Hi, inspection firms and rescue teams keep asking us for a folding industrial quadcopter that one person can take to site, open by hand and send up with a camera or a box of kit. We mould and die-cast parts for other people's aircraft. This would be our first whole one, at about 20,000 a year, so use our moulds, lathes and press where they make sense. Our moulds can't unscrew, and we don't lay up composites. It's a fairly premium product: cost matters, but less than getting home.

It has to lift 2.7 kg with at least half as much thrust again as its full weight, and fly 54 minutes without payload. Keep it under 7 kg ready to fly, payload off. A battery fault must not bring it down, and flat batteries get swapped by hand in the field. Motor to motor across the diagonal is 895 mm, because customers' landing stations are laid out for that. Folded, without tools and with its landing gear on, it should go into a 550 mm cube. It works outdoors at IP45 and on 40 °C days, and takes 3 g landings with the full load.

Payload racks bolt on underneath with four M3 screws, 118 mm across by 84 mm fore and aft, round the centre of mass. Stabilised cameras up to 0.93 kg use the 44 mm twist-lock socket with 24 V, 2 A and USB; they need protection from vibration and must not fall if that mounting fails.

The designer's answer:

**What the flight time asks of the rotors**

I budget 6.3 kg without payload, so full take-off mass is 9 kg, or 22 N a rotor. On the 895 mm diagonal I choose 533 mm propellers, which leave about 54 mm between the rear discs, the closest pair. A 457 mm propeller would fold shorter, but ideal hover power rises with 1/diameter: 533/457 = 1.17 times as much. The flight time cannot spare that.

The motors hang under the arm tips. Mounted on top, each rotor would blow its wake onto the arm. Hanging ones also leave the tip's upper side free for aerials, and lift pushes the bell into its lower bearing. The price is taller legs, which put the hubs about 250 mm above the ground.

**Torque at the propeller**

At 22 N the ideal power is 140 W. With 75% rotor efficiency at 3,000 rpm the torque is 187 W / 314 rad/s = 0.6 N m. At the 40 N I want as full thrust it is 0.6 × 40/22 = 1.1 N m. The bought outrunner gives 0.75 N m steadily and 1.2 N m at peak. With one rated at 0.6 N m, full-load hover would sit right at the rating on average, and above it for the most loaded motor. On the rim of the 60 x 9 mm stator 0.75 N m is 25 N over 17 cm², or 1.5 N/cm², which is usual for a motor cooled by its propeller. The lower of two 688 bearings takes the 40 N. Blades fold on steel bushes held at both ends, between an aluminium hub and a clamp plate.

**Two packs, either of which can carry the hover**

One large battery would be simpler, but one fault would end the flight. Two packs of twelve cells slide in from the tail on either side of a moulded spine. Together they hold 2 × 12 × 3.85 V × 5.935 Ah = 548 Wh. Hover at 9 kg takes roughly 900 W, or 25 A from one nearly empty pack at 36 V. The pack's fuse is 40 A, since one of 30 A should carry only 22 A steadily. Connector, diodes and switches are rated at 40 A as well. Ideal diodes on the power board keep one pack from feeding the other. A single lever turns 90 degrees across both packs and locks them.

**Folding long arms past each other**

If all four arms folded in one plane, front and rear would collide beside the body. The front hinges are therefore canted 22 degrees. Front arms fold aft and upward, rear arms forward beneath them, each through 116 degrees. The folded front pods lie about 110 mm above the rear ones.

A 4 mm pin alone is a poor joint for 40 N at 360 mm from the hull, which is 14.4 N m. The hinge stub and arm root therefore each carry half of a cone, and a screwed collar wedges over both. The collar shares the bending with the pin and keeps the arm from folding. A disc spring gives the friction that holds a folded arm.

The arm is a bought carbon tube, 24 mm with a 1 mm wall. Where it leaves the root it carries 40 N × 272 mm = 10.9 N m on a section modulus of 399 mm³, so 27 MPa. That doesn't cover the moulded hinge, whose stress and creep at 14.4 N m have to be worked out. An aluminium tube of the same size would weigh about 60 g instead of 34 g.

**Controllers in the pods**

Speed controllers in the body would send three phase leads of 9.5 A through each hinge. In the pods they need two supply leads of 7.5 A and a thin signal pair, and their transistors cool into the motor base. The wires pass the hinge unbroken, beside coaxial leads for the aerials.

**A body built on one casting**

A plate-and-post frame would need many parts and a separate skin. At 20,000 a year a die pays, so deck and skirt are one aluminium A380 casting with 2 mm walls. Ribs carry the arm and leg moments across, and pads take the screws. Four lands under the deck draw heat from the power board through gap pads. If half of an estimated 15 W goes that way, each pad passes 1.9 W at 1 K/W, a rise of about 2 K.

Belly, head and top cover are PC-ABS mouldings. Their foam gaskets are 1.2 mm thick and close to 0.8 mm. Vents carry water-repellent mesh.

**Legs and what hangs below**

A 3 g landing at 9 kg puts 132 N on each leg. The strut is a 25 × 1 mm carbon tube splayed 24 degrees. At its upper end the moment is 132 N × 91 mm = 12 N m, a bending stress of 28 MPa. A quarter-turn bayonet sleeve holds each leg.

Payload screws go through the belly into columns of the frame, so the plastic is only squeezed. The camera socket hangs on four silicone dampers ahead of the nose. Two pins pass freely through its plate and catch it if the dampers let go.

**How our shop makes it**

- Frame, motor base, bell and propeller hub are die cast. Bearing seats and other fits are turned.
- Stubs, roots, collars, pods, leg fittings and blades are moulded in PA6-GF30. The M30 × 2 threads of root and collar are cut on the lathe, since our moulds do not unscrew.
- Aerial housings are unfilled polycarbonate, which lets radio through.
- Flat metal parts are stamped and foam seals die cut.
- Tubes, motors' active parts, cells, cameras and connectors are bought.

**Assembly and service**

The frame takes the hinge stubs, leg sockets and spine first, then the head with its pack sockets. The power and radio boards go in from below. The arms follow, then the lower sensors, corner cameras, vision board and top cover. Belly, camera mount, lock and legs close the body; propellers and packs come last. An arm comes off at its pin once its leads are unplugged and drawn out through the frame; the supply plug has to come off its wires first. The power board is reached by removing the payload screws and the camera mount, whose screws also pass through the belly, then the belly and the sensor bridge.

**Check against the brief**

Two changes required below before release are not in the model yet: its airframe is still overweight, and its pods are open to the motors.

- Motor diagonal: met, 895 mm.
- Under 7 kg: met on paper. Adding up pieces and wires gives an estimated 6.6 kg, 0.3 kg over my own budget. That is only 6% under the limit, so the first aircraft is to be weighed.
- Lift: the rotors lean 6 degrees, so 4 × 40 N gives 159 N against 91 N at 9.3 kg, 1.7 times the weight. To be tested on a thrust stand. At 9.3 kg hover needs 0.62 N m on average, but the most loaded arm draws 7.5 A where the mean is 25/4 = 6.25 A. That is 1.2 times the power, so 1.2^(2/3) = 1.13 times the torque, or 0.70 N m. Motors rated at 0.6 N m would be 17% over; these are rated for 0.75 N m steadily. Winding temperature at 40 °C is to be tested, as an overheated motor would drop the aircraft.
- 54 minutes: missed on paper. Scaled from 900 W at 9 kg, hover at 6.6 kg takes 900 × (6.6/9)^1.5 = 565 W. The 548 Wh would last 58 minutes with the packs run flat, but only 52 with a tenth held in reserve. The airframe must lose 0.3 kg before release, plus 0.04 kg for the copper in the stronger motors: at 6.3 kg hover takes 527 W, which gives 56 minutes with the same reserve. Which parts can give it up has to be worked out. Those two spare minutes rest on the rough 900 W, so hover power is to be measured.
- One failed battery: hover at 9.3 kg takes about 26 A. A fuse should carry only three quarters of its rating steadily, and 26/0.75 = 35 A, so each pack has a 40 A fuse, with diodes and switches to match. Full thrust does not fit, so the aircraft must land gently: when a pack drops out, the flight controller caps thrust at 1.2 times the weight, which draws 26 × 1.2^1.5 = 34 A for moments. A blown fuse would drop the aircraft. To be tested.
- Batteries swapped by hand: one lever frees them. The packs have ribs but no handles, so pulling them out in gloves is to be tested.
- Folded size: met, about 490 × 470 × 450 mm with legs on, within the 550 mm cube. It needs no tools: each collar unscrews by hand in 5.5 turns. The user must park the propellers and fold the front arms first.
- 3 g landing: strut stress is low at 9 kg if both skids land flat. One skid end touching first also bends and twists strut, tee and socket; that case has still to be calculated. The moulded sockets are to be tested, at 9.3 kg.
- IP45: to be tested. The motors are open and rely on varnish and bearing shields. Each pod is open to its motor through the 5 × 21 mm slot for the phase leads, which must be sealed.
- 40 °C: to be tested, with one pack carrying the hover.
- Payload pattern and camera socket: met in size and supply, with four M3 screws at 118 × 84 mm and a 44 mm twist-lock socket for 24 V, 2 A and USB. Whether the pattern's middle is the centre of mass must be confirmed from the pieces' masses. Damping and the catch are to be tested with 0.93 kg.
- 20,000 a year: the processes suit it. Cost: not costed. Tooling, bought parts and 160,000 lathe-cut M30 threads a year must be priced before release.

design.py (build123d, millimetres) builds the pieces and their assembly, and ends with product, the parts list, where each made piece names the folder of its shop programs. Its other words: bodies: what moves as one, the first standing still; joins: how the copies of a body hold; joints: a tree, each at 0 in the pose drawn; stops: copies that meet at the end of a range; followers: pushed along until they touch; order: each copy with the way it comes from, and how far; show: about six seconds of the product at work; carries: the load of its use; yearly: how many are made in a year; spec: the ratings, loads, sizes and flows of such a product; drives: what moves each axis; tools: tool points with their payload; balances: it walks, flies, swims or balances; harnesses: wires and cables with their ends, holds and runs, cut to length. Part 1 of 3:

FILE: design.py
"""Folding industrial quadcopter: 895 mm wheelbase, hanging motors, two packs. X right, Y to the nose, Z up."""

from math import atan, cos, degrees, pi, radians, sin, tan

from build123d import *


ADD, CUT = Mode.ADD, Mode.SUBTRACT
UP, DOWN, RIGHT, LEFT, FORE, AFT = (0, 0, 1), (0, 0, -1), (1, 0, 0), (-1, 0, 0), (0, 1, 0), (0, -1, 0)
SIDES = (1, -1)

# Throughout
WALL, DRAFT, GLUE, PLAY = 2, 1, 0.1, 0.3
BOARD_T, GASKET_T, GASKET_GAP, GASKET_W = 1.6, 1.2, 0.8, 3.2
PRESS, SHAFT_PRESS, SQUEEZE = 0.01, 0.03, 0.2
TUBE_KEY, LIP_T, LIP_H, WINDOW_PLAY = (3, 4), 1.2, 2, 1.6
SHUT_OFF, GATE_FLAT, INSIDE_R = 4, 0.5, WALL / 2  # lean of faces where a mould's halves meet, room for a gate's vestige, corners
M3_CLEAR, SMALL_CLEAR, SMALL_PILOT, LARGE_PILOT = 3.4, 2.5, 1.75, 2.3
SMALL_BOSS, LARGE_BOSS = 5, 6.4
COARSE = {2: 0.4, 2.5: 0.45, 3: 0.5, 4: 0.7}

# Body: heights count from the belly, and each plan is its right half
BELLY_ABOVE_FLOOR = 252
BELLY_RIM, ARM_Z, DECK_Z, HEAD_Z, HEAD_RIM, CROWN_Z = 6, 25, 44, 140, 162, 174
FRAME_RIM, COVER_RIM = BELLY_RIM + GASKET_GAP, HEAD_RIM + GASKET_GAP
DIHEDRAL, FRONT_SWEEP, REAR_SWEEP, FRONT_HINGE_CANT = 6, 30, 42, 22
HINGE_ROLLS = (180 - FRONT_HINGE_CANT, FRONT_HINGE_CANT, 180, 0)  # front arms fold aft and upward, rear arms forward beneath them
HULL_HALF, FLANK_HALF, REAR_FACET, FRONT_FACET, NOSE = 66, 84.5, 44, 42, (38, 150)
HULL_PLAN = [(HULL_HALF - REAR_FACET * sin(radians(REAR_SWEEP)), -FLANK_HALF - REAR_FACET * cos(radians(REAR_SWEEP))),
             (HULL_HALF, -FLANK_HALF), (HULL_HALF, FLANK_HALF),
             (HULL_HALF - FRONT_FACET * sin(radians(FRONT_SWEEP)), FLANK_HALF + FRONT_FACET * cos(radians(FRONT_SWEEP))), NOSE]
HULL_CORNER, PAD_T, BELLY_SLOPE, CROSS_RIB_Y, NOSE_RIB_Y, WEB_T = 4, 6, 4, 23, 120, 3.3
NOSE_RIB_HALF, NOSE_RIB_H, GUSSET_H, GUSSET_FOOT, GUSSET_R = 44.6, 13, 31, 3, 20
HEAD_HALF, HEAD_REAR, HEAD_FRONT, HEAD_CORNER, HEAD_LEAN = 67, -80, 150, 22, 3
HEAD_PLAN, LIP_PLAN = [[(HEAD_HALF - cut, HEAD_REAR), (HEAD_HALF, HEAD_REAR + cut), (HEAD_HALF, HEAD_FRONT - cut), (HEAD_HALF - cut, HEAD_FRONT)]
                       for cut in (HEAD_CORNER, HEAD_CORNER + 0.65)]
CROWN_PLAN, EAVES_Z = [(33, -62), (38, -57), (38, 126), (28, 136)], 165.5
TOWER_PLAN = [(59, 66), (59, 87), (41, 118), (35, 144)]
CHIMNEY_Y, CHIMNEY = 93, (56, 24)  # cable way through the deck
RAIL_W, RAIL_L, RAILS = 3, 128, [(11.3, 1.7), (40, 2.2)]
RAIL_Y, RAIL_FLARE = -4, (3, 15)
RIB_PITCH, RIB_W, RIB_H, RIB_Y, RIB_L = 7.5, 3, 1, 36, 184
VENT_W, VENT_Y, VENT_LENGTHS = 3.4, 102, (18, 32, 34, 34, 34, 32, 18)
GILL_X, GILL_YS, GILL = 54, (70, 77, 84), (14, 3)
PANEL_X, PANEL_Y, PANEL = 48, 22, (15, 28)
BROW_Y, BROW_Z, BROW = -68.5, 171.8, (76, 3)
TAIL_PLATE, TAIL_SCREW_X = (68, 22), 24
SENSOR_Z, SILL_Z, CORNER_LEG, CORNER_NOSE, CORNER_WALL, CORNER_LENS = 153, 146, 25.7, 9, 1.5, 16.5
CORNER_KEY, CORNER_WINDOW, NOTCH_DRAFT = (4, 1), 29, 0.5
CAMERA_D, CAMERA_W, SENSOR_DEPTH, RANGER_D, RANGER_PITCH, SIDE_RANGER_Y = 6.8, 8.5, 5, 9.6, 13, (HEAD_REAR + HEAD_FRONT) / 2
PILOT_Z, PILOT_D, PILOT_W, BUTTON_Y, BUTTON_D, SERVICE_D = 118, 14, 19, 6, 8, 11
STEREO_BASE, BEACON_Y, RANGER_Y, LENS_D, LENS_FLANGE_D = 90, 10, -22, 12, 14.6
CARRIER, CARRIER_H, CARRIER_T, CARRIER_LEG_X = (32, 106), 23.6, 1.6, 21

# Screw places in the body, right half
BELLY_SCREWS, BRACKET_SCREWS, BELLY_CUP = [(32.5, -108), (56, -62), (56, 62)], [(24, 126), (24, 141)], 5
PAYLOAD_SCREWS = [(59, -42), (59, 42)]  # a payload's mount round the centre of mass: four M3, 118 by 84
TOWER_SCREWS, SPINE_SCREW_YS = [(46, 79), (29, 114)], (-58, 45)
POWER_SCREWS, RADIO_SCREWS = [(44, -22), (44, 28)], [(17, -108), (26, -75)]
VISION_SCREWS, COVER_SCREWS = [(28, -22), (28, 58), (50, 114)], [(22, -72), (58.5, -18), (58.5, 57), (58.5, 101), (38.5, 141)]
FLIGHT_SCREWS = [(21, 112), (21, 134)]

# Boards and cooling
HULL_BOARD_Z = WALL + GASKET_GAP + CARRIER_H + BOARD_T
VISION_Z, FLIGHT_Z = CROWN_Z - HULL_BOARD_Z, DECK_Z + 10
POWER_PLAN, RADIO_PLAN = [(53, -44), (53, 50)], [(13, -116), (22, -112), (31, -100), (31, -70)]
VISION_PLAN, FLIGHT_PLAN = [(34, -45), (34, 108), (54, 108), (54, 120)], [(27, 107), (27, 139)]
ESC_PLAN, ESC_Z, ESC_SCREWS = [(-26, 12.5), (15, 12.5), (28, 5.5)], -20, [(-23, 0), (20, 0)]
STRIP, STRIP_T, STRIP_X, LAMP_BOARD = (8, 51), 0.8, 26.5, (18, 22)
PROCESSOR_Y, PROCESSOR, SINK_W, SINK_BASE, SINK_H, FIN_T, FIN_PITCH = 86, (36, 36, 3), 40, 4, 9.5, 1.2, 4.8
FAN_W, FAN_H, FAN_SCREWS = 30, 7, [(12, 12), (-12, -12)]
SHROUD_W, SHROUD_WALL, SHROUD_H, SHROUD_CORNER = 40, 5.2, 7, 7.5
VENT_MESH, GILL_MESH = (54, 40, 0.3), (18, 22, 0.3)
FET_XS, SPREADER, SPREADER_T, SPREADER_Z, PEDESTAL_W, GAP_PAD = (-11.6, -4.2), (11, 26), 1.5, -23.3, 4, (11, 20, 1)
SPREADER_X = sum(FET_XS) / 2
POWER_PAD, POWER_PAD_GAP, LAND_DRAFT = (5, 20, 1.5), 1.2, 1.5
POWER_LANDS = [(15, 20.5, 90), (40.5, 8, 0)]  # x, y and turn: behind the ideal diodes, and beside the main switches
ISOLATOR_D, ISOLATOR_NECK, ISOLATOR_LIP, ISOLATOR_BORE = 6.4, 4, 2, 3
GROMMET_D, GROMMET_BORE, LOOM_D, TUBE_GROMMET_X = 9, 5.6, 5.8, -24

# Supply, and the pin order of each kind of plug
PACK_VOLTS, PACK_AMPS, ARM_AMPS, PHASE_AMPS = 52.8, 25, 7.5, 9.5  # hover at 9 kg on one nearly empty pack, and its most loaded arm
PACK_CONTACTS = ("PACK", "SMBD", "SMBC", "RETURN")  # in the order of CONTACT_BLADES, on both sides of the connector
BUS, PHASES, CAN = ("VBUS", "GND"), ("U", "V", "W"), ("CAN_H", "CAN_L")
RANGER_NETS, LAMP_NETS, FAN_NETS, BUTTON_NETS = ("+5V", "SCL", "SDA", "GND"), ("+5V", "BEACON", "LAMP"), ("+5V", "GND"), ("KEY", "GND")


def camera_nets(number):
    return "+5V", f"CAM{number}_N", f"CAM{number}_P", "GND"


def pack_bus(k):
    return f"SMBD{k + 1}", f"SMBC{k + 1}"


HEAD_SUPPLY = ("+12V", "+12V", "GND", "GND", *CAN, *RANGER_NETS[1:3], "KEY")
PAYLOAD_DATA = ("PAYLOAD_P", "PAYLOAD_N")
HEAD_DATA = (*camera_nets(11)[1:3], *camera_nets(12)[1:3], "RADIO_P", "RADIO_N", *PAYLOAD_DATA, *LAMP_NETS[1:])
FLIGHT_LINK = ("+5V_FLIGHT", "GND", *CAN, *pack_bus(0), *pack_bus(1), "HOLD")
SERVICE_LINK = (None, "SERVICE_N", "SERVICE_P", "GND", "GND")  # the only five-way plug, in USB order: supply left empty, data, ground, shell
RADIO_LINK, GIMBAL_LINK = ("+5V_RADIO", "GND", *CAN, "RADIO_P", "RADIO_N"), ("+24V", "+24V", "GND", "GND", *PAYLOAD_DATA)

# Gimbal mount
BRACKET_PLAN, PLATE_T = [(30, 119), (30, 146), (41, 157), (41, 224)], 2
GIMBAL_Y, GIMBAL_PLATE, DAMPER_GRID, DAMPER_H, DAMPER_NECK = 191, (82, 66), (64, 48), 16, 8
PORT_D, PORT_H, PORT_CIRCLE, BRACKET_WINDOW, PORT_WINDOW = 44, 14, 32, 44, 16
CATCH_X, CATCH_HOLE, CATCH_L, CATCH_WASHER = 32, 10, 22, (3.2, 14, 1)

# Packs, spine and lock
PACK_L, PACK_H, PACK_W, LID_T, PACK_Y, PACK_GRID = 150, 92, 62, 2.7, -11.5, (6, 14)
BAY_H, PACK_Z = HEAD_Z - DECK_Z, (DECK_Z + HEAD_Z) / 2
SPINE_W, SPINE_REAR, SPINE_FRONT, SPINE_WEB = 13, -87, 65.5, 2.5
LEVER_L, LEVER_HUB, LEVER_H, LOCK_TURN, LEVER_GRIPS = 84, 7, 15, 90, (-38.5, -36, -33.5)
LOCK_LUG, LOCK_LUG_ANGLE, LOCK_LUG_H, LOCK_LIFT, SHOULDER = (3.2, 6.2), 22.5, 2.5, 1, (5, 12)
LEVER_PAD, PACK_SEAM_W = (14, 42, 0.5), 3
PACK_LUG = (9.3, 11, 1.8)
# The foam pad lets the 48 mm stack of cells swell by a tenth
CELL, CELLS_IN_BLOCK, CELL_Y, CELL_Z, FOAM_T, FOAM_GAP = (8, 129, 42), 6, -6.5, 21.3, 10, 8
CELL_X = PACK_W - 1 - WALL - FOAM_GAP - CELLS_IN_BLOCK * CELL[0] / 2
CELL_XS = [(k - (CELLS_IN_BLOCK - 1) / 2) * CELL[0] for k in range(CELLS_IN_BLOCK)]
TAB, TAB_SLOT, TAB_OFFSET = (0.4, 6), (1.2, 7), 5
BMS, BMS_X, BMS_Y = (53, 84), 30, 64.4
CONTACT_X, CONTACT, CONTACT_BLADES, SOCKET_Y, SOCKET_SCREW_Z = 7.8, (10, 24), (-9, -3, 3, 9), 67.8, 17
CONTACT_SEAL, CONTACT_PROUD, CONTACT_FLOAT = (15, 29), 0.7, 0.6

# Arms: X runs along the arm from the facet, and the arm folds toward Y
FRONT_ARM, REAR_ARM, TUBE_D, TUBE_WALL, FOLD = 360, 319, 24, 1, 116
STUB_W, STUB_CORNER, STUB_FLOOR, STUB_BORE, STUB_CIRCLE = 32, 5, 4, 25, 18
STUB_PEGS, STUB_SLEEVE_D, STUB_PLATE_D, STUB_PLATE_T = [(10, 3.5), (-10, 2.5)], 4.5, 24, 1
STUB_PEG_DEPTH = 3.5
STUB_LIP = (11.4, 2)  # lines the wire hole of the steel plate
DRAIN_X, DRAIN_D = 17, 3
PIN_X, PIN_Y, PIN_D, KNUCKLE_R, FORK_GAP, LUG_T, THRUST_T = 33, 10.5, 4, 5.4, 24, 4, 0.8
LUG_FACE = FORK_GAP / 2 - THRUST_T - LUG_T
CONE_X, CONE_END, CONE_D, CONE_TIP_D = 40, 52, 31.8, 30.4
THREAD_D, THREAD_PITCH, THREAD_X, THREAD_END = 30, 2, 53, 76  # M30 x 2
TUBE_SEAT, ROOT_END, NECK_D = 55, 88, 27.4
COLLAR_X, COLLAR_END, COLLAR_D, COLLAR_RIBS = 42, 84, 36.5, 14
COLLAR_THREAD_X, COLLAR_THREAD_END = 59.5, 74
THREAD_PLAY = 0.1

# Pods and motors: the origin is where the tube's axis meets the motor's
POD_PLAN, POD_BOTTOM, SLEEVE_X, SLEEVE_D, TUBE_END = [(-29, 16.5), (16, 16.5), (32.5, 7)], -27, -38, 30, 2
POD_SCREW_XS, POD_SCREW_Y, COLUMN_D, CAP_H, CAP_SEAT, POST_X, EAR_T = (-22, -4), 17, 8.4, 15.5, 8, 3, 3
PINCH, TUBE_PEG_X, TUBE_PEG_D = 0.2, -13, 4
POST_ROWS = [(0, 3, 16.5, 32.5, 7), (17, 3.3, 15, 32.2, 6.6), (32, 4, 11.5, 31.9, 6), (40, 8, 10, 31.7, 5.6), (76, 13, 7, 31, 4.4)]
DOME_X, DOME_D, DOME_H, PATCH = 17.5, 28, 62, (20, 7)
MOTOR_D, BASE_T, BASE_RIM, BEARING_TUBE_D, BEARING_TUBE_END = 67, 3, 5.5, 22, -47
BEARING, BEARING_ZS, SHAFT_TOP, SHAFT_END = (8, 16, 5), (-32, -47), -24, -57  # 688
JOURNAL_D, SHAFT_NOSE_D, PRELOAD_GAP = 7.99, 7, 1.2  # 8 g5, on which the inner rings slide
STATOR_D, STATOR_Z, STATOR_H, WINDING, SLOTS, POLES, AIR_GAP = 60, -45, 9, 2.5, 24, 28, 0.3
YOKE_BORE, YOKE_TOP, YOKE_END, BELL_FACE, BELL_END, BELL_HUB_D = 64.4, -33.3, -47.5, -51, -54, 28
BASE_WINDOWS = [[(-19, 22.5), (-10, 22.5), (-12, 27.5)], [(-7, 22.5), (6, 19.5), (8, 29), (0, 30.3), (-8.5, 29)], [(9, 19.5), (22.5, 19.5), (11.5, 28)]]
PHASE_X, PHASE_PITCH, SUPPLY_X, SUPPLY_PITCH, WIRE_HOLE = -16, 7.6, 14, 4.6, 1.8
HUB_T, HUB_CIRCLE, PIVOT_R, ROOT_T, ROOT_W = 4.5, 20, 21.5, 4.4, 16
PIVOT_BUSH, PIVOT_BOSS, PIVOT_WASHER = (4.2, 7, 6), (9, 2), (7.3, 12)
BLADE_Z = BELL_END - HUB_T - 1 - ROOT_T / 2
PROP_D, PROP_PITCH, BLADE_FOLD = 533, 254, 127
BLADE_L = PROP_D / 2 - PIVOT_R
# along the blade, leading edge, trailing edge, thickness, share of the helix angle
BLADE_ROWS = [(5, 7, -7, 3.8, 0), (14, 7, -7, 3.8, 0), (33, 12, -20, 4.4, 0.35), (56, 18, -34, 4.3, 0.72), (101, 17, -29, 3.6, 1),
              (149, 14, -23, 3, 1), (197, 10, -17.5, 2.3, 1), (227, 6, -14, 1.8, 1), (BLADE_L, -1, -10.5, 1.4, 1)]

# Legs: Z runs up the strut from the skid's axis
LEG_SPLAY, SKID_X, SKID_D, SKID_L, FOOT_D, FOOT_L = 24, 199, 20, 324, 25, 20
STRUT_D, STRUT_FROM, STRUT_TO, SPIGOT_L, TEE_L = 25, 35, 225, 25, 46
MOUTH_Z, PLUG_L, PLUG_W, PLUG_CORNER, NOSE_D = 260, 23, 19, 6, 28
SLEEVE_FROM, SLEEVE_TO, LEG_SLEEVE_D, BAYONET_Z, BAYONET_D, BAYONET_TURN = -13, 15, 33.4, 6, 4, 90
PLUG_RIB, BAYONET_LIFT = (3, 4), 0.5
SOCKET_ROWS = [(15, 15, 23, 13), (26, 13.5, 22, 11.5), (46, 1, 15, 9)]
SOCKET_FLANGE, SOCKET_FLANGE_T, SOCKET_GRID = (68, 35), 3.5, (55, 20)


# ---------------------------------------------------------------- sketches and features

def at(x=0, y=0, z=0, way=UP):
    """A work plane at a point, facing one of the six directions."""
    return Plane((x, y, z), x_dir=FORE if way[0] else RIGHT, z_dir=way)


def both(half):
    """A right half and its mirror image, as one anticlockwise outline."""
    return [*half, *[(-x, y) for x, y in reversed(half)]]


def along_arm(half):
    """The same for an outline that is symmetric about X."""
    return [*[(x, -y) for x, y in half], *reversed(half)]


def grid(width, length):
    return both([(width / 2, -length / 2), (width / 2, length / 2)])


def polar(radius, angle):
    return radius * cos(radians(angle)), radius * sin(radians(angle))


def bolt_circle(diameter, count, start=0):
    return [polar(diameter / 2, start + 360 * k / count) for k in range(count)]


def lean(height, angle=DRAFT):
    return height * tan(radians(angle))


def inset(points, by):
    """An anticlockwise outline with each side moved inward."""
    moved = []
    for before, corner, after in zip([points[-1], *points], points, [*points[1:], points[0]]):
        a, b = [Vector(p[1] - q[1], q[0] - p[0]).normalized() for p, q in ((before, corner), (corner, after))]
        shift = (a + b) * (by / (1 + a.dot(b)))
        moved.append((corner[0] + shift.X, corner[1] + shift.Y))
    return moved


def outline(plane, points, by=0, corner=0):
    with BuildSketch(plane) as sketch:
        Polygon(*inset(points, by), align=None)
        if corner:
            fillet(sketch.vertices(), max(corner - by, 0.4))
    return sketch.sketch


def tiers(points, levels, corner, mode=ADD):
    """A body through one outline at several (height, inset) levels."""
    loft([outline(at(z=z), points, by, corner) for z, by in levels], ruled=True, mode=mode)


def pattern(planes):
    """One work plane, or a list of them for a feature that repeats."""
    return Locations(*[plane.location for plane in (planes if isinstance(planes, list) else [planes])])


def prism(planes, points, height, corner=0, draft=0, mode=ADD):
    with BuildPart() as feature:
        if draft:
            loft([outline(at(), points, 0, corner), outline(at(z=height), points, lean(height, draft), corner)], ruled=True)
        else:
            extrude(outline(at(), points, 0, corner), height, dir=UP)
    with pattern(planes):
        add(feature.part, mode=mode)


def slab(planes, width, length, height, corner=0, draft=0, mode=ADD):
    prism(planes, grid(width, length), height, corner, draft, mode)


def peg(planes, diameter, height, draft=0, mode=ADD):
    foot = (Align.CENTER, Align.CENTER, Align.MIN)
    with pattern(planes):
        if draft:
            Cone(diameter / 2, diameter / 2 - lean(height, draft), height, align=foot, mode=mode)
        else:
            Cylinder(diameter / 2, height, align=foot, mode=mode)


def bore(planes, diameter, depth, draft=0):
    peg(planes, diameter, depth, draft, CUT)


def gate_flat(diameter):
    """Cut on the +X side of a flange, so that the gate's vestige stays inside its circle"""
    slab(at(diameter / 2 - GATE_FLAT, way=RIGHT), diameter, diameter, 2 * GATE_FLAT, mode=CUT)


def level(points, z=0, way=UP):
    return [at(x, y, z, way) for x, y in points]


def turned(profile, axis=Axis.Z, mode=ADD):
    """Revolves (diameter, place along the axis) points."""
    with BuildSketch(Plane.XZ) as section:
        Polygon(*[(d / 2, s) if axis == Axis.Z else (s, d / 2) for d, s in profile], align=None)
    revolve(section.sketch, axis, mode=mode)


def sector(inner, outer, start, end):
    """A window between two spokes."""
    return [polar(inner, start), polar(outer, start), polar(outer, (start + end) / 2), polar(outer, end), polar(inner, end)]


def on(plane, x=0, y=0, z=0, inward=False):
    """A work plane at a point of another one."""
    return Plane(plane.from_local_coords((x, y, z)), x_dir=plane.x_dir, z_dir=-plane.z_dir if inward else plane.z_dir)


def drilled(holes):
    """Each set of holes is (planes, diameter, depth, tapped depth or None)."""
    for planes, diameter, depth, tapped in holes:
        with BuildPart() as hole:
            peg(at(), diameter, tapped or depth)
            if tapped:
                peg(at(), diameter - COARSE[diameter], depth)
        with pattern(planes):
            add(hole.part, mode=CUT)


def wall_plane(a, b, top, z, tilt):
    """The outside of a wall whose edge runs from a to b at height top, at height z; tilt turns its face upward."""
    run = (Vector(*b) - Vector(*a)).normalized()
    out = run.cross(Vector(UP))
    middle = (Vector(*a) + Vector(*b)) / 2 + out * lean(top - z, tilt) + Vector(0, 0, z)
    return Plane(middle, x_dir=run, z_dir=out * cos(radians(tilt)) + Vector(UP) * sin(radians(tilt)))


def walls(half, top, z, tilt):
    points = both(half)
    return [wall_plane(a, b, top, z, tilt) for a, b in zip(points, [*points[1:], points[0]])]


# ---------------------------------------------------------------- faces and holes that pieces share

HULL_WALLS = walls(HULL_PLAN, DECK_Z, ARM_Z, DIHEDRAL)
FACETS = [HULL_WALLS[k] for k in (2, 6, 8, 0)]  # front right, front left, rear left, rear right
FLANKS, NOSE_WALL, TAIL_WALL = [HULL_WALLS[1], HULL_WALLS[7]], HULL_WALLS[4], HULL_WALLS[9]
TOWER_SEAL = inset(both(TOWER_PLAN), 4)[:len(TOWER_PLAN)]
RIM_FLARE = -lean(DECK_Z - FRAME_RIM, DIHEDRAL)
HEAD_WALLS = walls(HEAD_PLAN, HEAD_RIM, SENSOR_Z, -HEAD_LEAN)[1::2]  # right, front, left, rear
BUTTON_WALL, SERVICE_WALL = on(HEAD_WALLS[0], BUTTON_Y - SIDE_RANGER_Y), on(HEAD_WALLS[2], SIDE_RANGER_Y - BUTTON_Y)
PILOT_WALL = walls(TOWER_PLAN, HEAD_Z, PILOT_Z, -DRAFT)[3]
HEAD_CORNERS = [(HEAD_HALF, HEAD_FRONT, 45), (-HEAD_HALF, HEAD_FRONT, 135), (-HEAD_HALF, HEAD_REAR, 225), (HEAD_HALF, HEAD_REAR, 315)]
CORNER_SEATS = [on(at(x, y, SILL_Z).rotated((0, 0, angle)), -CORNER_LEG * cos(pi / 4)) for x, y, angle in HEAD_CORNERS]
CORNER_FACES = [Plane((side * CORNER_LENS * cos(pi / 4), 0, (CORNER_LEG - CORNER_LENS) * cos(pi / 4)), x_dir=(0, side, 0), z_dir=(side, 0, 1))
                for side in SIDES]
SOCKET_X = SPINE_W / 2 + PLAY + CONTACT_X
BODY = Pos(0, 0, BELLY_ABOVE_FLOOR)
RIGHT_LEG = Pos(SKID_X, 0, FOOT_D / 2) * Rot(0, -LEG_SPLAY, 0)
SOCKET_BACK = Plane((RIGHT_LEG * Pos(0, 0, MOUTH_Z)).inverse() * BODY * FLANKS[0].location)
CARRIER_LEGS = [(CARRIER_LEG_X, 0)]
LAND_Z = HULL_BOARD_Z + POWER_PAD_GAP
LAND_FACES = [at(side * x, y, LAND_Z).rotated((0, 0, turn)) for x, y, turn in POWER_LANDS for side in SIDES]
SENSOR_HOLES = [*[(0, side * STEREO_BASE / 2, CAMERA_D) for side in SIDES], *[(side * RANGER_PITCH / 2, RANGER_Y, RANGER_D) for side in SIDES]]
LID_WINDOWS = [*[(x, y, d + WINDOW_PLAY) for x, y, d in SENSOR_HOLES], (0, BEACON_Y, LENS_D + PLAY)]
POD_SCREWS = [(x, side * POD_SCREW_Y) for x in POD_SCREW_XS for side in SIDES]

STUB_SCREWS = [on(wall, x, y, inward=True) for wall, roll in zip(FACETS, HINGE_ROLLS) for x, y in bolt_circle(STUB_CIRCLE, 4, 45 + roll)]
FLANK_SCREWS = [on(wall, x, y, inward=True) for wall in FLANKS for x, y in grid(*SOCKET_GRID)]
TAIL_SCREWS = [on(TAIL_WALL, side * TAIL_SCREW_X, inward=True) for side in SIDES]
SPINE_SCREWS = [(0, y) for y in SPINE_SCREW_YS]
MOUNT_SCREWS = BRACKET_SCREWS + PAYLOAD_SCREWS
FRAME_HOLES = [
    ([on(wall, inward=True) for wall in (*FACETS, NOSE_WALL)], GROMMET_D, PAD_T + 3.5, None),
    (STUB_SCREWS + FLANK_SCREWS + TAIL_SCREWS, 3, PAD_T + 3, PAD_T + 1.5),
    *[([on(wall, *polar(y, roll), inward=True) for wall, roll in zip(FACETS, HINGE_ROLLS)], d + GLUE, STUB_PEG_DEPTH, None) for y, d in STUB_PEGS],
    (level(both(BELLY_SCREWS + MOUNT_SCREWS), BELLY_CUP), 3, 10.5, 8),
    (level(both(POWER_SCREWS + RADIO_SCREWS + CARRIER_LEGS), HULL_BOARD_Z), 2.5, 9.5, 7.5),
    (level(both(TOWER_SCREWS) + SPINE_SCREWS, DECK_Z, DOWN), M3_CLEAR, WALL + 1.5, None)]
BASE_HOLES = [(level(POD_SCREWS, POD_BOTTOM, DOWN), 3, BASE_RIM + 3, BASE_RIM + 1.5), (level(ESC_SCREWS, ESC_Z, DOWN), 2, 7.5, 5.8)]
HUB_SCREWS, PIVOT_SPOTS = bolt_circle(HUB_CIRCLE, 2, 90), both([(PIVOT_R, 0)])
BELL_HOLES = [(level(HUB_SCREWS, BELL_END), 3, 8.5, 7)]
HUB_HOLES = [([at(way=DOWN)], SHAFT_NOSE_D + 0.1, HUB_T + 3, None), (level(HUB_SCREWS, 0, DOWN), M3_CLEAR, HUB_T + 1.5, None),
             (level(PIVOT_SPOTS, PIVOT_BOSS[1], DOWN), 4, HUB_T + PIVOT_BOSS[1] + 4, HUB_T + PIVOT_BOSS[1] + 1.5)]
SINK_HOLES = [(level(FAN_SCREWS), 2.5, SINK_BASE + 3, SINK_BASE + 1.5)]
LENS_HOLES = [([on(face, inward=True) for face in CORNER_FACES], CAMERA_D + 0.2, CORNER_WALL + 2.5, None)]
SOCKET_HOLES = [([on(SOCKET_BACK, x, y, SOCKET_FLANGE_T, True) for x, y in grid(*SOCKET_GRID)], M3_CLEAR, SOCKET_FLANGE_T + 1.5, None)]
HEAD_WINDOWS = [*[(on(wall, side * RANGER_PITCH / 2), way, RANGER_D) for wall, way in zip(HEAD_WALLS, (RIGHT, FORE, LEFT, AFT)) for side in SIDES],
                (BUTTON_WALL, RIGHT, BUTTON_D), (SERVICE_WALL, LEFT, SERVICE_D), (PILOT_WALL, FORE, PILOT_D)]
PIN_HOLE = [([at(PIN_X, PIN_Y, STUB_W / 2, DOWN)], PIN_D, STUB_W + 3, None)]
DRAIN_HOLES = [([at(DRAIN_X, 0, -way[2] * STUB_W / 2, way) for way in (UP, DOWN)], DRAIN_D, 6, None)]


# ---------------------------------------------------------------- body

def frame_room(mode=CUT):
    tiers(both(HULL_PLAN), [(FRAME_RIM, RIM_FLARE + WALL), (DECK_Z - WALL - 1, WALL - lean(WALL + 1, DIHEDRAL)), (DECK_Z - WALL, WALL + 0.8)],
          HULL_CORNER, mode)


def web(y, depth, root, edge):
    """A rib across the frame; root and edge are its ends in X at the deck and at its depth."""
    loft([outline(at(sum(ends) / 2, y, DECK_Z - WALL - down), grid(abs(ends[1] - ends[0]), WEB_T - 2 * lean(down)))
          for ends, down in ((root, 0), (edge, depth))], ruled=True)


def nose_rib():
    """An arch between the front stubs: at each end the rib rounds into a 45 degree gusset that runs down the skirt"""
    foot = NOSE_RIB_HALF + lean(GUSSET_H, DIHEDRAL) / cos(radians(FRONT_SWEEP))
    toe, rise = foot - GUSSET_FOOT, GUSSET_H - NOSE_RIB_H
    with BuildPart() as rib:
        web(NOSE_RIB_Y, GUSSET_H, (-NOSE_RIB_HALF, NOSE_RIB_HALF), (-foot, foot))
        prism(at(0, NOSE_RIB_Y + WEB_T, DECK_Z - WALL - GUSSET_H, AFT), both([(toe + rise, -3 * rise), (toe + rise, -rise), (toe - rise, rise)]),
              2 * WEB_T, GUSSET_R, mode=CUT)
    add(rib.part)


def rails(z, way):
    """The packs' lids run behind the inner rails, whose mouths flare; the outer ones bear the cases."""
    (inner, low), (outer, high) = RAILS
    (flare, run), half, mouth = RAIL_FLARE, RAIL_W / 2, RAIL_Y - RAIL_L / 2
    path = [(inner + flare, mouth), (inner, mouth + run), (inner, mouth + RAIL_L)]
    guide = [*[(x + half, y) for x, y in path], *[(x - half, y) for x, y in reversed(path)]]
    for side in SIDES:
        tiers([(side * x, y) for x, y in guide][::side], [(z, 0), (z + way[2] * low, lean(low, 3))], 1.2)
    slab(level(both([(outer, RAIL_Y)]), z, way), RAIL_W, RAIL_L, high, 1.2, 3)


def lid_lip(half, flare, root, rim):
    """Locates a lid in its housing and keeps the gasket on the rim"""
    way = 1 if rim > root else -1
    tip, face = rim + way * LIP_H, flare + WALL + 0.2
    with BuildPart() as lip:
        tiers(both(half), [(root, face - 0.7), (rim, face - 0.7)], HULL_CORNER)
        tiers(both(half), [(rim, face), (tip, face + 0.15)], HULL_CORNER)
        tiers(both(half), [(root, face + LIP_T + 0.1), (tip, face + LIP_T)], HULL_CORNER, CUT)
    add(lip.part)


def make_frame(machined=True):
    ceiling, land = DECK_Z - WALL, RIM_FLARE + lean(1, DIHEDRAL)
    with BuildPart() as frame:
        tiers(both(HULL_PLAN), [(FRAME_RIM, land), (FRAME_RIM + 1, land), (DECK_Z - 1, -lean(1, DIHEDRAL)), (DECK_Z, 1)], HULL_CORNER)
        frame_room()
        # pads behind stubs, leg sockets and tail plate
        for faces, xs, width in ((FACETS, [0], 26), ([NOSE_WALL], [0], 15), (FLANKS, [side * SOCKET_GRID[0] / 2 for side in SIDES], 8),
                                 ([TAIL_WALL], [side * TAIL_SCREW_X for side in SIDES], 7)):
            prism([on(wall, x, z=-PAD_T) for wall in faces for x in xs], both([(width / 2, -15), (width / 2 + 1.2, 18.2)]), PAD_T - 1.5)
        peg(level(both(BELLY_SCREWS + MOUNT_SCREWS), ceiling, DOWN), 7, ceiling - BELLY_CUP, DRAFT)
        peg(level(both(POWER_SCREWS + RADIO_SCREWS + CARRIER_LEGS), ceiling, DOWN), 6.4, ceiling - HULL_BOARD_Z, 2.5)
        # ribs and gussets carry the moments of the legs and of the front arms across
        nose_rib()
        for y in (CROSS_RIB_Y, -CROSS_RIB_Y):
            web(y, 11, (-58, 58), (-57, 57))
            for side in SIDES:
                web(y, GUSSET_H, (side * 54.2, side * 65.4), (side * 56, side * 68.4))
        for (x, y), rib_y in ((BRACKET_SCREWS[0], NOSE_RIB_Y), (POWER_SCREWS[1], CROSS_RIB_Y)):
            slab(level(both([(x, (y + rib_y) / 2)]), ceiling, DOWN), 5.6, y - rib_y, 10.5, draft=DRAFT)
        # lands take the power board's heat through gap pads
        slab(LAND_FACES, *POWER_PAD[:2], ceiling - LAND_Z, draft=-LAND_DRAFT)
        rails(DECK_Z, UP)
        slab(at(0, CHIMNEY_Y, ceiling), *CHIMNEY, WALL, 6, 4, CUT)
        if machined:
            drilled(FRAME_HOLES)
    return frame.part


def make_belly():
    with BuildPart() as belly:
        tiers(both(HULL_PLAN), [(0, RIM_FLARE + BELLY_SLOPE), (BELLY_SLOPE, RIM_FLARE + 0.05), (BELLY_RIM, RIM_FLARE)], HULL_CORNER)
        tiers(both(HULL_PLAN), [(WALL, RIM_FLARE + BELLY_SLOPE + 0.8), (BELLY_SLOPE + 0.8, RIM_FLARE + WALL + 0.1), (BELLY_RIM, RIM_FLARE + WALL)],
              HULL_CORNER, CUT)
        lid_lip(HULL_PLAN, RIM_FLARE, BELLY_RIM - 3, BELLY_RIM)
        peg(level(both(BELLY_SCREWS), WALL), 10.4, BELLY_CUP - WALL, 2)
        bore(level(both(BELLY_SCREWS)), 6.6, BELLY_CUP - WALL, 2)
        peg(level(both(MOUNT_SCREWS), WALL), 7.4, BELLY_CUP - WALL, 2)
        bore(level(both(BELLY_SCREWS + MOUNT_SCREWS)), M3_CLEAR + 0.2, BELLY_CUP, DRAFT)
        # windows of the downward sensors
        for x, y, diameter in LID_WINDOWS:
            bore(at(x, y), diameter, WALL, -2)
    return belly.part


def make_gasket(half, flare, width):
    with BuildPart() as gasket:
        extrude(outline(Plane.XY, both(half), flare, HULL_CORNER), GASKET_T)
        extrude(outline(Plane.XY, both(half), flare + width, HULL_CORNER), GASKET_T, mode=CUT)
    return gasket.part


def make_belly_gasket():
    return make_gasket(HULL_PLAN, RIM_FLARE, WALL)


def make_cover_gasket():
    return make_gasket(HEAD_PLAN, 0, WALL)


def make_deck_gasket():
    """Lies between frame and tower, round the cable way and the screws"""
    return make_gasket(TOWER_SEAL, 0, GASKET_W)


def make_socket_seal():
    """One lies behind a pack socket's flange, and one on it against the pack"""
    with BuildPart() as seal:
        slab(at(), *CONTACT_SEAL, GASKET_T, 2)
        slab(at(), *SOCKET_WINDOW, GASKET_T, 1, mode=CUT)
    return seal.part


def make_fan_shroud():
    """Foam between fan and cover, so that the fan draws outside air"""
    with BuildPart() as shroud:
        for by, mode in ((0, ADD), (SHROUD_WALL, CUT)):
            extrude(outline(Plane.XY, grid(SHROUD_W, SHROUD_W), by, SHROUD_CORNER), SHROUD_H, mode=mode)
    return shroud.part


def make_tail_plate():
    x, y = TAIL_PLATE[0] / 2, TAIL_PLATE[1] / 2
    with BuildPart() as plate:
        tiers(both([(x - 6, -y), (x, 5 - y), (x, y - 5), (x - 6, y)]), [(0, 0), (1.2, 0.05), (2.5, 1.2)], 3)
        for side in SIDES:
            bore(at(side * TAIL_SCREW_X), M3_CLEAR, 2.5, -2)
    return plate.part


def head_body(wall, mode=ADD):
    """Head and tower, a wall inside their skin; the corner between them is rounded on both sides, and the tower's floor inside."""
    knee, floor = HEAD_Z + 3 + 0.4 * wall, HEAD_Z + wall
    with BuildPart(mode=Mode.PRIVATE) as body:
        tiers(both(HEAD_PLAN), [(floor, 4 + 0.4 * wall), (knee, lean(HEAD_RIM - knee, HEAD_LEAN) + wall), (HEAD_RIM, wall)], HULL_CORNER)
        tiers(both(TOWER_PLAN), [(DECK_Z + wall, lean(BAY_H - wall) + wall), (floor, wall - lean(wall))], HULL_CORNER + wall / 2)
        underside = body.faces().filter_by_position(Axis.Z, floor - 0.01, floor + 0.01)[0]
        fillet(underside.inner_wires()[0].edges(), INSIDE_R + wall / 2)
        if wall:
            fillet(body.edges().group_by(Axis.Z)[0], INSIDE_R)
    add(body.part, mode=mode)


SOCKET_SEAT, SOCKET_WINDOW = (45, 42), (CONTACT[0] + 2 * PLAY, CONTACT[1] + 2 * PLAY)


def socket_doubler():
    """The wall behind the pack sockets, with a rib for each one's screws"""
    for x, width, depth in ((0, 49, 2), (SOCKET_X, 4.6, 4.6), (-SOCKET_X, 4.6, 4.6)):
        loft([outline(at(x, SOCKET_Y + depth / 2 + 0.7, DECK_Z + 1.2), grid(width + 1.4, depth + 0.4)),
              outline(at(x, SOCKET_Y + depth / 2 - 0.2, PACK_Z + 23), grid(width, depth + 0.4))], ruled=True)


def window_plane(wall, way):
    return at(*wall.offset(-WALL / 2).origin, way).offset(-WALL)


def corner_notches(mode=CUT):
    """Each corner is cut off square to its diagonal above the sill, with a window behind it for the cameras."""
    slab([on(seat, 20) for seat in CORNER_SEATS], 40, 60, HEAD_RIM - SILL_Z, draft=-NOTCH_DRAFT, mode=mode)
    slab([on(seat, z=WALL) for seat in CORNER_SEATS], 8, CORNER_WINDOW, HEAD_RIM - SILL_Z - WALL, draft=-DRAFT, mode=mode)


def corner_frames():
    """A carrier is bonded on the sill and round its window, and a key centres it"""
    floor = HEAD_Z + WALL - SILL_Z
    for seat in CORNER_SEATS:
        loft([outline(on(seat, z=z), along_arm([(-deep, half + deep), (0.5, half - 0.5)]))
              for z, deep, half in ((floor - 0.5, 1.8, 14), (-1, 1.75, 15.3), (HEAD_RIM - SILL_Z - LIP_H, 1.5, 16.2))], ruled=True)


def bosses(half, floor, top):
    """For 2.2 mm thread-forming screws"""
    peg(level(both(half), top, DOWN), SMALL_BOSS, top - floor, -0.6)
    bore(level(both(half), top, DOWN), SMALL_PILOT, min(top - floor + 0.9, 9))


def make_main_shell():
    """The head, and under its front the tower that closes the bay."""
    floor, sockets = HEAD_Z + WALL, [at(side * SOCKET_X, SOCKET_Y, PACK_Z, FORE) for side in SIDES]
    with BuildPart() as shell:
        head_body(0)
        head_body(WALL, CUT)
        socket_doubler()
        slab(at(0, SOCKET_Y, PACK_Z, AFT), *SOCKET_SEAT, 3, 2, -DRAFT, CUT)
        rails(HEAD_Z, DOWN)
        corner_frames()
        corner_notches()
        slab(CORNER_SEATS, 2 * CORNER_KEY[1] - GLUE, CORNER_KEY[0] - GLUE, WALL)
        bosses(VISION_SCREWS + CARRIER_LEGS, floor, VISION_Z)
        bosses(COVER_SCREWS, floor, HEAD_RIM)
        bosses(FLIGHT_SCREWS, DECK_Z + WALL, FLIGHT_Z - ISOLATOR_LIP)
        peg(level(both(TOWER_SCREWS), DECK_Z + WALL), LARGE_BOSS + 0.3, 7, DRAFT)
        bore(level(both(TOWER_SCREWS), DECK_Z), LARGE_PILOT, 7 + WALL)
        bore(level(SPINE_SCREWS, HEAD_Z), M3_CLEAR, WALL)
        slab(at(0, CHIMNEY_Y, DECK_Z), *CHIMNEY, WALL, 6, mode=CUT)
        outer, inner = [outline(at(z=DECK_Z), both(TOWER_SEAL), by, HULL_CORNER) for by in (-PLAY, GASKET_W + PLAY)]
        extrude(outer - inner, GASKET_GAP, dir=UP, mode=CUT)
        for diameter in (RANGER_D, BUTTON_D, SERVICE_D, PILOT_D):
            bore([window_plane(wall, way) for wall, way, size in HEAD_WINDOWS if size == diameter], diameter + PLAY, 2 * WALL)
        slab(sockets, *SOCKET_WINDOW, 5.8, 0.6, DRAFT, CUT)
        bore([on(socket, 0, end * SOCKET_SCREW_Z) for socket in sockets for end in SIDES], SMALL_PILOT, 5.8)
    return shell.part


def cover_body(wall, mode=ADD):
    loft([outline(at(z=COVER_RIM), both(HEAD_PLAN), wall, HULL_CORNER),
          outline(at(z=EAVES_Z - 0.7 * wall), both(HEAD_PLAN), wall + 0.2, HULL_CORNER),
          outline(at(z=CROWN_Z - wall), both(CROWN_PLAN), 0.2 * wall, HULL_CORNER)], ruled=True, mode=mode)


def roof_plane(x, y):
    """The sloping side of the top cover."""
    slope = (CROWN_Z - EAVES_Z) / (HEAD_HALF - CROWN_PLAN[1][0])
    return Plane((x, y, EAVES_Z + slope * (HEAD_HALF - abs(x))), x_dir=FORE, z_dir=(slope * x / abs(x), 0, 1))


def under_roof(x, y):
    """The same slope from inside."""
    edge, eaves = HEAD_HALF - WALL - 0.2, EAVES_Z - 0.7 * WALL
    slope = (CROWN_Z - WALL - eaves) / (edge - CROWN_PLAN[1][0] + 0.2 * WALL)
    side = x / abs(x)
    return Plane((x, y, eaves + slope * (edge - abs(x))), x_dir=(1, 0, -side * slope), z_dir=(-side * slope, 0, -1))


def make_top_cover():
    vents = len(VENT_LENGTHS)
    with BuildPart() as cups:
        peg(level(both(COVER_SCREWS), COVER_RIM), 7.6, CROWN_Z - COVER_RIM, -2)
        cover_body(WALL / 4, Mode.INTERSECT)
        peg(level(both(COVER_SCREWS), COVER_RIM, DOWN), 7.6, GASKET_GAP, 2)
    with BuildPart() as cover:
        cover_body(0)
        cover_body(WALL, CUT)
        slab([roof_plane(side * PANEL_X, PANEL_Y).offset(-0.5) for side in SIDES], PANEL[1], PANEL[0], 1.4, 2.5, 25)
        slab(at(0, BROW_Y, BROW_Z, DOWN), *BROW, 2, 1, -10)
        lid_lip(LIP_PLAN, 0, COVER_RIM + WALL, COVER_RIM)
        add(cups.part)
        bore(level(both(COVER_SCREWS), HEAD_RIM + WALL), 4.8, 8, -2)
        bore(level(both(COVER_SCREWS), HEAD_RIM), SMALL_CLEAR, WALL)
        slab([at((k - vents / 2) * RIB_PITCH, RIB_Y, CROWN_Z) for k in range(vents + 1)], RIB_W, RIB_L, RIB_H, 1.2)
        slab(at(0, RANGER_Y, CROWN_Z), 32, 16, RIB_H, 7)
        peg(at(0, BEACON_Y, CROWN_Z), 22, RIB_H)
        peg([at(0, side * STEREO_BASE / 2, CROWN_Z) for side in SIDES], 13, RIB_H)
        with BuildSketch(at(z=COVER_RIM)) as openings:
            for k, length in enumerate(VENT_LENGTHS):
                with Locations(((k - vents // 2) * RIB_PITCH, VENT_Y)):
                    SlotOverall(length, VENT_W, rotation=90)
            with Locations(*both([(GILL_X, y) for y in GILL_YS])):
                SlotOverall(*GILL)
            for x, y, diameter in LID_WINDOWS:
                with Locations((x, y)):
                    Circle(diameter / 2)
        extrude(openings.sketch, CROWN_Z + RIB_H - COVER_RIM, mode=CUT)
    return cover.part


def corner_body(wall, mode=ADD):
    depth = (CORNER_LEG - CORNER_NOSE) * cos(pi / 4) - wall
    width, height = 2 * (CORNER_LEG * cos(pi / 4) - wall / cos(pi / 4)), HEAD_RIM - SILL_Z - 2 * wall
    loft([outline(at(), grid(width, height)), outline(at(z=depth), grid(width - 2 * depth, height - 2 * lean(depth)))], ruled=True, mode=mode)


def key_notch(mode=CUT):
    slab(at(0, (SILL_Z - HEAD_RIM) / 2), CORNER_KEY[0], 5, CORNER_KEY[1], mode=mode)


def make_corner_carrier(machined=True):
    """Holds two cameras square to each other at a corner of the head."""
    half, depth = CORNER_LEG * cos(pi / 4) - CORNER_WALL / cos(pi / 4), (CORNER_LEG - CORNER_NOSE) * cos(pi / 4) - CORNER_WALL
    with BuildPart() as carrier:
        corner_body(0)
        corner_body(CORNER_WALL, CUT)
        # a ledge on which both cameras sit level, and the notch for the shell's key
        prism(at(0, -CAMERA_W / 2, way=AFT), both([(half - depth - 0.5, depth - 1.5), (half - 2, 0), (half + 0.5, 0), (half - depth, depth + 0.5)]), 2.6)
        key_notch()
        if machined:
            drilled(LENS_HOLES)
    return carrier.part


def make_sensor_carrier():
    """A bridge over a board, for the sensors that look up or down"""
    under = CARRIER_H - CARRIER_T
    with BuildPart() as carrier:
        slab(at(z=CARRIER_H, way=DOWN), *CARRIER, CARRIER_T, 6)
        slab(at(z=CARRIER_H, way=DOWN), 2 * CARRIER_LEG_X + 13, 13, CARRIER_T, 6)
        for side in SIDES:
            slab(at(side * (CARRIER[0] / 2 - 1.2), 0, under, DOWN), 1.5, CARRIER[1] - 14, 3, draft=DRAFT)
        for x, y in both(CARRIER_LEGS):
            peg(at(x, y), 8.6, under, -DRAFT)
            bore(at(x, y, WALL), 5.4, under, -DRAFT)
            bore(at(x, y), 2.6, WALL)
        for x, y, diameter in [*SENSOR_HOLES, (0, BEACON_Y, LENS_D + 3)]:
            bore(at(x, y, under), diameter + GLUE, CARRIER_T)
    return carrier.part


def make_beacon_lens():
    with BuildPart() as lens:
        turned([(9.2, -1), (LENS_FLANGE_D, -1), (LENS_FLANGE_D, 0), (LENS_D, 0), (LENS_D - 0.3, 6), (0, 6), (0, 4.6), (8.9, 4.6)])
        fillet(lens.edges().filter_by(GeomType.CIRCLE).sort_by(Axis.Z)[-1], 2.6)
        fillet(lens.edges().filter_by(GeomType.CIRCLE).filter_by_position(Axis.Z, 4.5, 4.7), 1.2)
        gate_flat(LENS_FLANGE_D)
    return lens.part


def make_spine():
    """The wall between the packs; the origin is on the lock's axis, in the rear face."""
    length, half = SPINE_FRONT - SPINE_REAR, SPINE_W / 2
    cell_l, cell_h = (length - SPINE_WEB) / 3, (BAY_H - SPINE_WEB) / 3
    with BuildPart() as spine:
        for way in (RIGHT, LEFT):
            slab(at(0, length / 2, way=way), length, BAY_H, half, draft=0.5)
            slab([at(way[0] * SPINE_WEB / 2, length / 2 + column * cell_l, row * cell_h, way) for row in (-1, 0, 1) for column in (-1, 0, 1)],
                 cell_l - SPINE_WEB, cell_h - SPINE_WEB, half, 1, -DRAFT, CUT)
            slab([at(0, y - SPINE_REAR, end * (BAY_H / 2 - 6), way) for y in SPINE_SCREW_YS for end in SIDES], LARGE_BOSS, 10, LARGE_BOSS / 2, 1, DRAFT)
            slab(at(0, 5.4, way=way), 9.6, 8.8, 4.8, 1, DRAFT)
        bore([at(0, y - SPINE_REAR, -way[2] * BAY_H / 2, way) for y in SPINE_SCREW_YS for way in (UP, DOWN)], LARGE_PILOT, 9)
        bore(at(way=FORE), 5, 7.5)
        for angle in (90, 270):
            prism(at(0, 0.5, way=AFT), sector(*LOCK_LUG, angle - LOCK_LUG_ANGLE, angle + LOCK_LUG_ANGLE), LOCK_LUG_H + 0.5)
    return spine.part


def lever_pockets(mode=CUT):
    for side, middle, length in ((1, 20.5, 27), (-1, -9.5, 5)):
        loft([outline(at(0, side * 22.5), grid(8.6, 35), 0, 1.5), outline(at(0, side * 22.5, 4.2), grid(8.6, 35), 0.1, 1.5),
              outline(at(0, middle, LEVER_H - 2.4), grid(8.6, length), 0.3, 1.5)], ruled=True, mode=mode)

def lever_notches(mode=CUT):
    """The spine's two lugs run a quarter turn in these, over a land whose 45 degree ramps lift the lever against its spring:
    50 N at 4.7 mm hold it shut with 0.4 N m"""
    half, floor = LOCK_LUG_ANGLE + 0.2, LOCK_LUG_H + PLAY
    start, end = polar(9, -half), polar(7.2, LOCK_TURN + half)
    with BuildPart() as notch:
        prism(at(), [polar(1, -half), start, (start[0], end[1]), end, polar(1, LOCK_TURN + half)], floor)
        loft([outline(at(z=LOCK_LUG_H - lift), sector(2, 11, half + run, LOCK_TURN - half - run))
              for lift in (-2 * PLAY, LOCK_LIFT) for run in [degrees(2 * lift / sum(LOCK_LUG))]], ruled=True, mode=CUT)
    with PolarLocations(0, 2):
        add(notch.part, mode=mode)


def make_lock_lever():
    """Z is its axis; upright it frees the packs, and across it holds both."""
    reach = LEVER_L / 2
    with BuildPart() as lever:
        loft([outline(at(), grid(SPINE_W, LEVER_L), 0, 3), outline(at(z=6), grid(SPINE_W, LEVER_L), 0.1, 3),
              outline(at(0, 12, LEVER_H), grid(SPINE_W, 48), 0.3, 3)], ruled=True)
        slab([at(0, y, 6 + 0.3 * (y + reach) - 0.4) for y in LEVER_GRIPS], 8, 1.2, 1.1, 0.4, 5)
        lever_pockets()
        bore(at(), SHOULDER[0] + 0.35, LEVER_HUB, 0.5)
        bore(at(z=LEVER_HUB), 10.2, reach, -0.5)
        lever_notches()
    return lever.part


def sink_section():
    fins = [(k - 4) * FIN_PITCH for k in range(9)]
    points = [(fins[0] - FIN_T / 2, 0), (fins[-1] + FIN_T / 2, 0)]
    for x in reversed(fins):
        points += [(x + FIN_T / 2, SINK_BASE), (x + FIN_T / 2, SINK_H), (x - FIN_T / 2, SINK_H), (x - FIN_T / 2, SINK_BASE)]
    return points[:2] + points[3:-1]


def make_heat_sink():
    with BuildPart() as sink:
        prism(at(0, SINK_W / 2, way=AFT), sink_section(), SINK_W)
        drilled(SINK_HOLES)
    return sink.part


# Flat pieces: outline, corner radius, holes
BRACKET_FLAT = (both(BRACKET_PLAN), 6, [(0, GIMBAL_Y, BRACKET_WINDOW), *[(x, y, M3_CLEAR) for x, y in both(BRACKET_SCREWS)],
                                        *[(x, GIMBAL_Y + y, DAMPER_NECK) for x, y in grid(*DAMPER_GRID)],
                                        *[(side * CATCH_X, GIMBAL_Y, M3_CLEAR) for side in SIDES]])
GIMBAL_FLAT = (grid(*GIMBAL_PLATE), 8, [(0, 0, PORT_WINDOW), *[(x, y, M3_CLEAR) for x, y in bolt_circle(PORT_CIRCLE, 3, 90)],
                                        *[(x, y, DAMPER_NECK) for x, y in grid(*DAMPER_GRID)], *[(side * CATCH_X, 0, CATCH_HOLE) for side in SIDES]])
CLAMP_FLAT = (grid(2 * PIVOT_R + 14, 13), 6, [(x, 0, PIVOT_BUSH[0]) for x in (-PIVOT_R, 0, PIVOT_R)])
SEAL_FLAT = (both([(6, -52), (15.5, RANGER_Y), (6, 52)]), 4, [*SENSOR_HOLES, (0, BEACON_Y, LENS_D + 3)])
FOAM_FLAT = (grid(CELL[1] - 4, 2 * CELL[2] - 4), 3, [])
SPREADER_FLAT = (grid(*SPREADER), 1, [])
STUB_PLATE_HOLES = [(0, 0, STUB_LIP[0] + 0.2), *[(x, y, 3.2) for x, y in bolt_circle(STUB_CIRCLE, 4, 45)]]


def make_flat(flat, thickness):
    points, corner, holes = flat
    with BuildPart() as plate:
        prism(Plane.XY, points, thickness, corner)
        for x, y, diameter in holes:
            bore(at(x, y), diameter, thickness)
    return plate.part


def make_gimbal_bracket():
    return make_flat(BRACKET_FLAT, PLATE_T)


def make_gimbal_plate():
    return make_flat(GIMBAL_FLAT, PLATE_T)


def make_blade_clamp():
    return make_flat(CLAMP_FLAT, PLATE_T)


def make_sensor_seal():
    """Closes the sensor windows of cover and belly"""
    return make_flat(SEAL_FLAT, GASKET_T)


def make_heat_spreader():
    """Bridges the motor's shaft under all six transistors, and leads their heat into the motor base"""
    return make_flat(SPREADER_FLAT, SPREADER_T)


def make_stub_plate():
    """Spreads the arm's moment over the stub's floor; steel sleeves under it take the screws' preload"""
    with BuildPart() as plate:
        peg(at(), STUB_PLATE_D, STUB_PLATE_T)
        for x, y, diameter in STUB_PLATE_HOLES:
            bore(at(x, y), diameter, STUB_PLATE_T)
    return plate.part


def make_cell_pad():
    return make_flat(FOAM_FLAT, FOAM_T)


# ---------------------------------------------------------------- packs: X runs outward from the spine

def board_guides(x, way, height):
    """Pairs of ribs that hold the board's edge against the plugging force"""
    slab([at(x, BMS_Y + BOARD_T / 2 + side * (BOARD_T / 2 + 1), end * 30, way) for side in SIDES for end in SIDES], 1.6, 14, height, draft=3)


def plug_notch(mode=CUT):
    """The plug is sealed into it with glue"""
    reach = CONTACT_X + (CONTACT[0] + GLUE) / 2
    slab(at(reach, PACK_L / 2, way=LEFT), 8, CONTACT[1] + GLUE, reach - LID_T, draft=-SHUT_OFF, mode=mode)


def make_pack_case():
    depth = PACK_W - LID_T - 1
    face_l, face_h = PACK_L - 10, PACK_H - 10
    with BuildPart() as case:
        slab(at(LID_T, way=RIGHT), PACK_L, PACK_H, depth, 4, 0.8)
        chamfer(case.faces().sort_by(Axis.X)[-1].edges(), 1.2)
        # the lock's lever rides up the sides of this pad and holds the pack home
        wide, long, high = LEVER_PAD
        loft([outline(at(LID_T + run, lean(run, 0.5) - PACK_L / 2, way=RIGHT), along_arm([(-high, wide / 2), (high, wide / 2 + 5)])) for run in (0, long)])
        # tail lugs, which the rails refuse if the pack comes back to front
        reach, long, high = PACK_LUG
        slab([at(LID_T, 5 + (long - PACK_L) / 2, side * PACK_H / 2, RIGHT) for side in SIDES], long, 2 * high, reach, 0.8, 0.8)
        slab(at(LID_T, way=RIGHT), PACK_L - 2 * WALL, PACK_H - 2 * WALL, depth - WALL, 2, 0.8, CUT)
        fillet(case.edges(Select.LAST).group_by(Axis.X)[-1], INSIDE_R)
        across, along = PACK_GRID
        with BuildSketch(at(PACK_W - 1, way=RIGHT)) as ribs:
            RectangleRounded(face_l + 1.4, face_h + 1.4, 1)
            with GridLocations(face_l / across, face_h / along, across, along):
                Rectangle(face_l / across - 1.4, face_h / along - 1.4, mode=CUT)
            Rectangle(PACK_L - 5, PACK_SEAM_W)
        extrude(ribs.sketch, 1)
        board_guides(PACK_W - 1 - WALL, LEFT, 4.5)
        plug_notch()
    return case.part


def make_pack_lid():
    """Its long edges stand proud of the case and run behind the bay's rails"""
    with BuildPart() as lid:
        slab(at(LID_T, way=LEFT), PACK_L, BAY_H - 0.4, LID_T, 6, 2)
        for side in SIDES:
            slab(at(LID_T, 0, side * (PACK_H / 2 - WALL - 0.75), RIGHT), PACK_L - 14, 1.2, 2, draft=3)
        slab(at(LID_T, WALL + 0.75 - PACK_L / 2, way=RIGHT), 1.2, PACK_H - 14, 2, draft=3)
        board_guides(LID_T, RIGHT, 2.8)
        bed = CELL_X - CELLS_IN_BLOCK * CELL[0] / 2 - LID_T
        slab([at(LID_T, CELL_Y, side * CELL_Z, RIGHT) for side in SIDES], CELL[1] - 10, CELL[2] - 8, bed, 3)
    return lid.part


# ---------------------------------------------------------------- arms

OPEN_STOP = Plane((CONE_X, 0, 0), x_dir=UP, z_dir=(*polar(1, 90 - DRAFT), 0))


def cone_d(x):
    """The cone that the stub's tongue and the arm's root make together, and the collar wedges on."""
    return CONE_D + (CONE_TIP_D - CONE_D) * (x - CONE_X) / (CONE_END - CONE_X)


def fork_window(mode=CUT):
    """The gap between the ears. Its slanted floor stops the folded arm."""
    stop = Vector(PIN_X, PIN_Y) + Vector(*polar(KNUCKLE_R, FOLD + 90)) + Vector(*polar(3.5, FOLD))
    floor = Plane(stop, x_dir=UP, z_dir=(*polar(1, FOLD - 90), 0))
    mouth = Plane((CONE_X, stop.Y, 0), x_dir=UP, z_dir=RIGHT)
    loft([outline(floor, grid(FORK_GAP - 0.1, 17)), outline(mouth, grid(FORK_GAP + 0.2, 17))], ruled=True, mode=mode)
    # outside the thrust washers its edges lean, where the mould's halves meet
    loft([outline(on(floor, y=-6.8), grid(FORK_GAP, 4.4)), outline(on(mouth, y=-6.8), grid(FORK_GAP + 2 * lean(17, SHUT_OFF), 6))], ruled=True, mode=mode)


def make_hinge_stub(machined=True):
    """Bolted to the frame: two ears for the pin, and a half-cone tongue that stops the open arm."""
    half = STUB_W / 2
    with BuildPart() as stub:
        turned([(0, PIN_X), (CONE_D + 0.14, PIN_X), (CONE_D, CONE_X), (cone_d(CONE_END - 1), CONE_END - 1), (CONE_TIP_D - 1.2, CONE_END - PLAY),
                (0, CONE_END - PLAY)], Axis.X)
        split(bisect_by=OPEN_STOP, keep=Keep.BOTTOM)
        slab(at(PIN_X, way=LEFT), STUB_W, STUB_W, PIN_X, STUB_CORNER, DRAFT)
        slab(at(PIN_X, half / 2 - 2, way=RIGHT), half + 4, STUB_W, KNUCKLE_R, STUB_CORNER, DRAFT)
        bore(at(STUB_FLOOR, way=RIGHT), STUB_BORE - 0.6, CONE_END, -0.6)
        with BuildSketch() as ears:
            with Locations((PIN_X, PIN_Y)):
                Rectangle(half, half, align=Align.MIN)
                Circle(KNUCKLE_R + 0.2, mode=CUT)
        extrude(ears.sketch, STUB_W, both=True, mode=CUT)
        fork_window()
        # wire hole, holes for the screws' sleeves, cored corners, and two unlike pegs that set it on the frame
        peg(at(STUB_FLOOR, way=RIGHT), *STUB_LIP, 2)
        bore(at(way=RIGHT), GROMMET_D + 1, STUB_FLOOR + STUB_LIP[1], 6)
        for y, z in bolt_circle(STUB_CIRCLE, 4, 45):
            bore(at(0, y, z, RIGHT), STUB_SLEEVE_D + GLUE, STUB_FLOOR, -0.5)
        for y, diameter in STUB_PEGS:
            peg(at(0, y, way=LEFT), diameter, 2.5, DRAFT)
        for y, z in bolt_circle(32, 4, 45):
            bore(at(0, y, z, RIGHT), 4.4, 23 if y > 0 else PIN_X - 2.5, 0.7)
        if machined:
            drilled(PIN_HOLE + DRAIN_HOLES)
    return stub.part
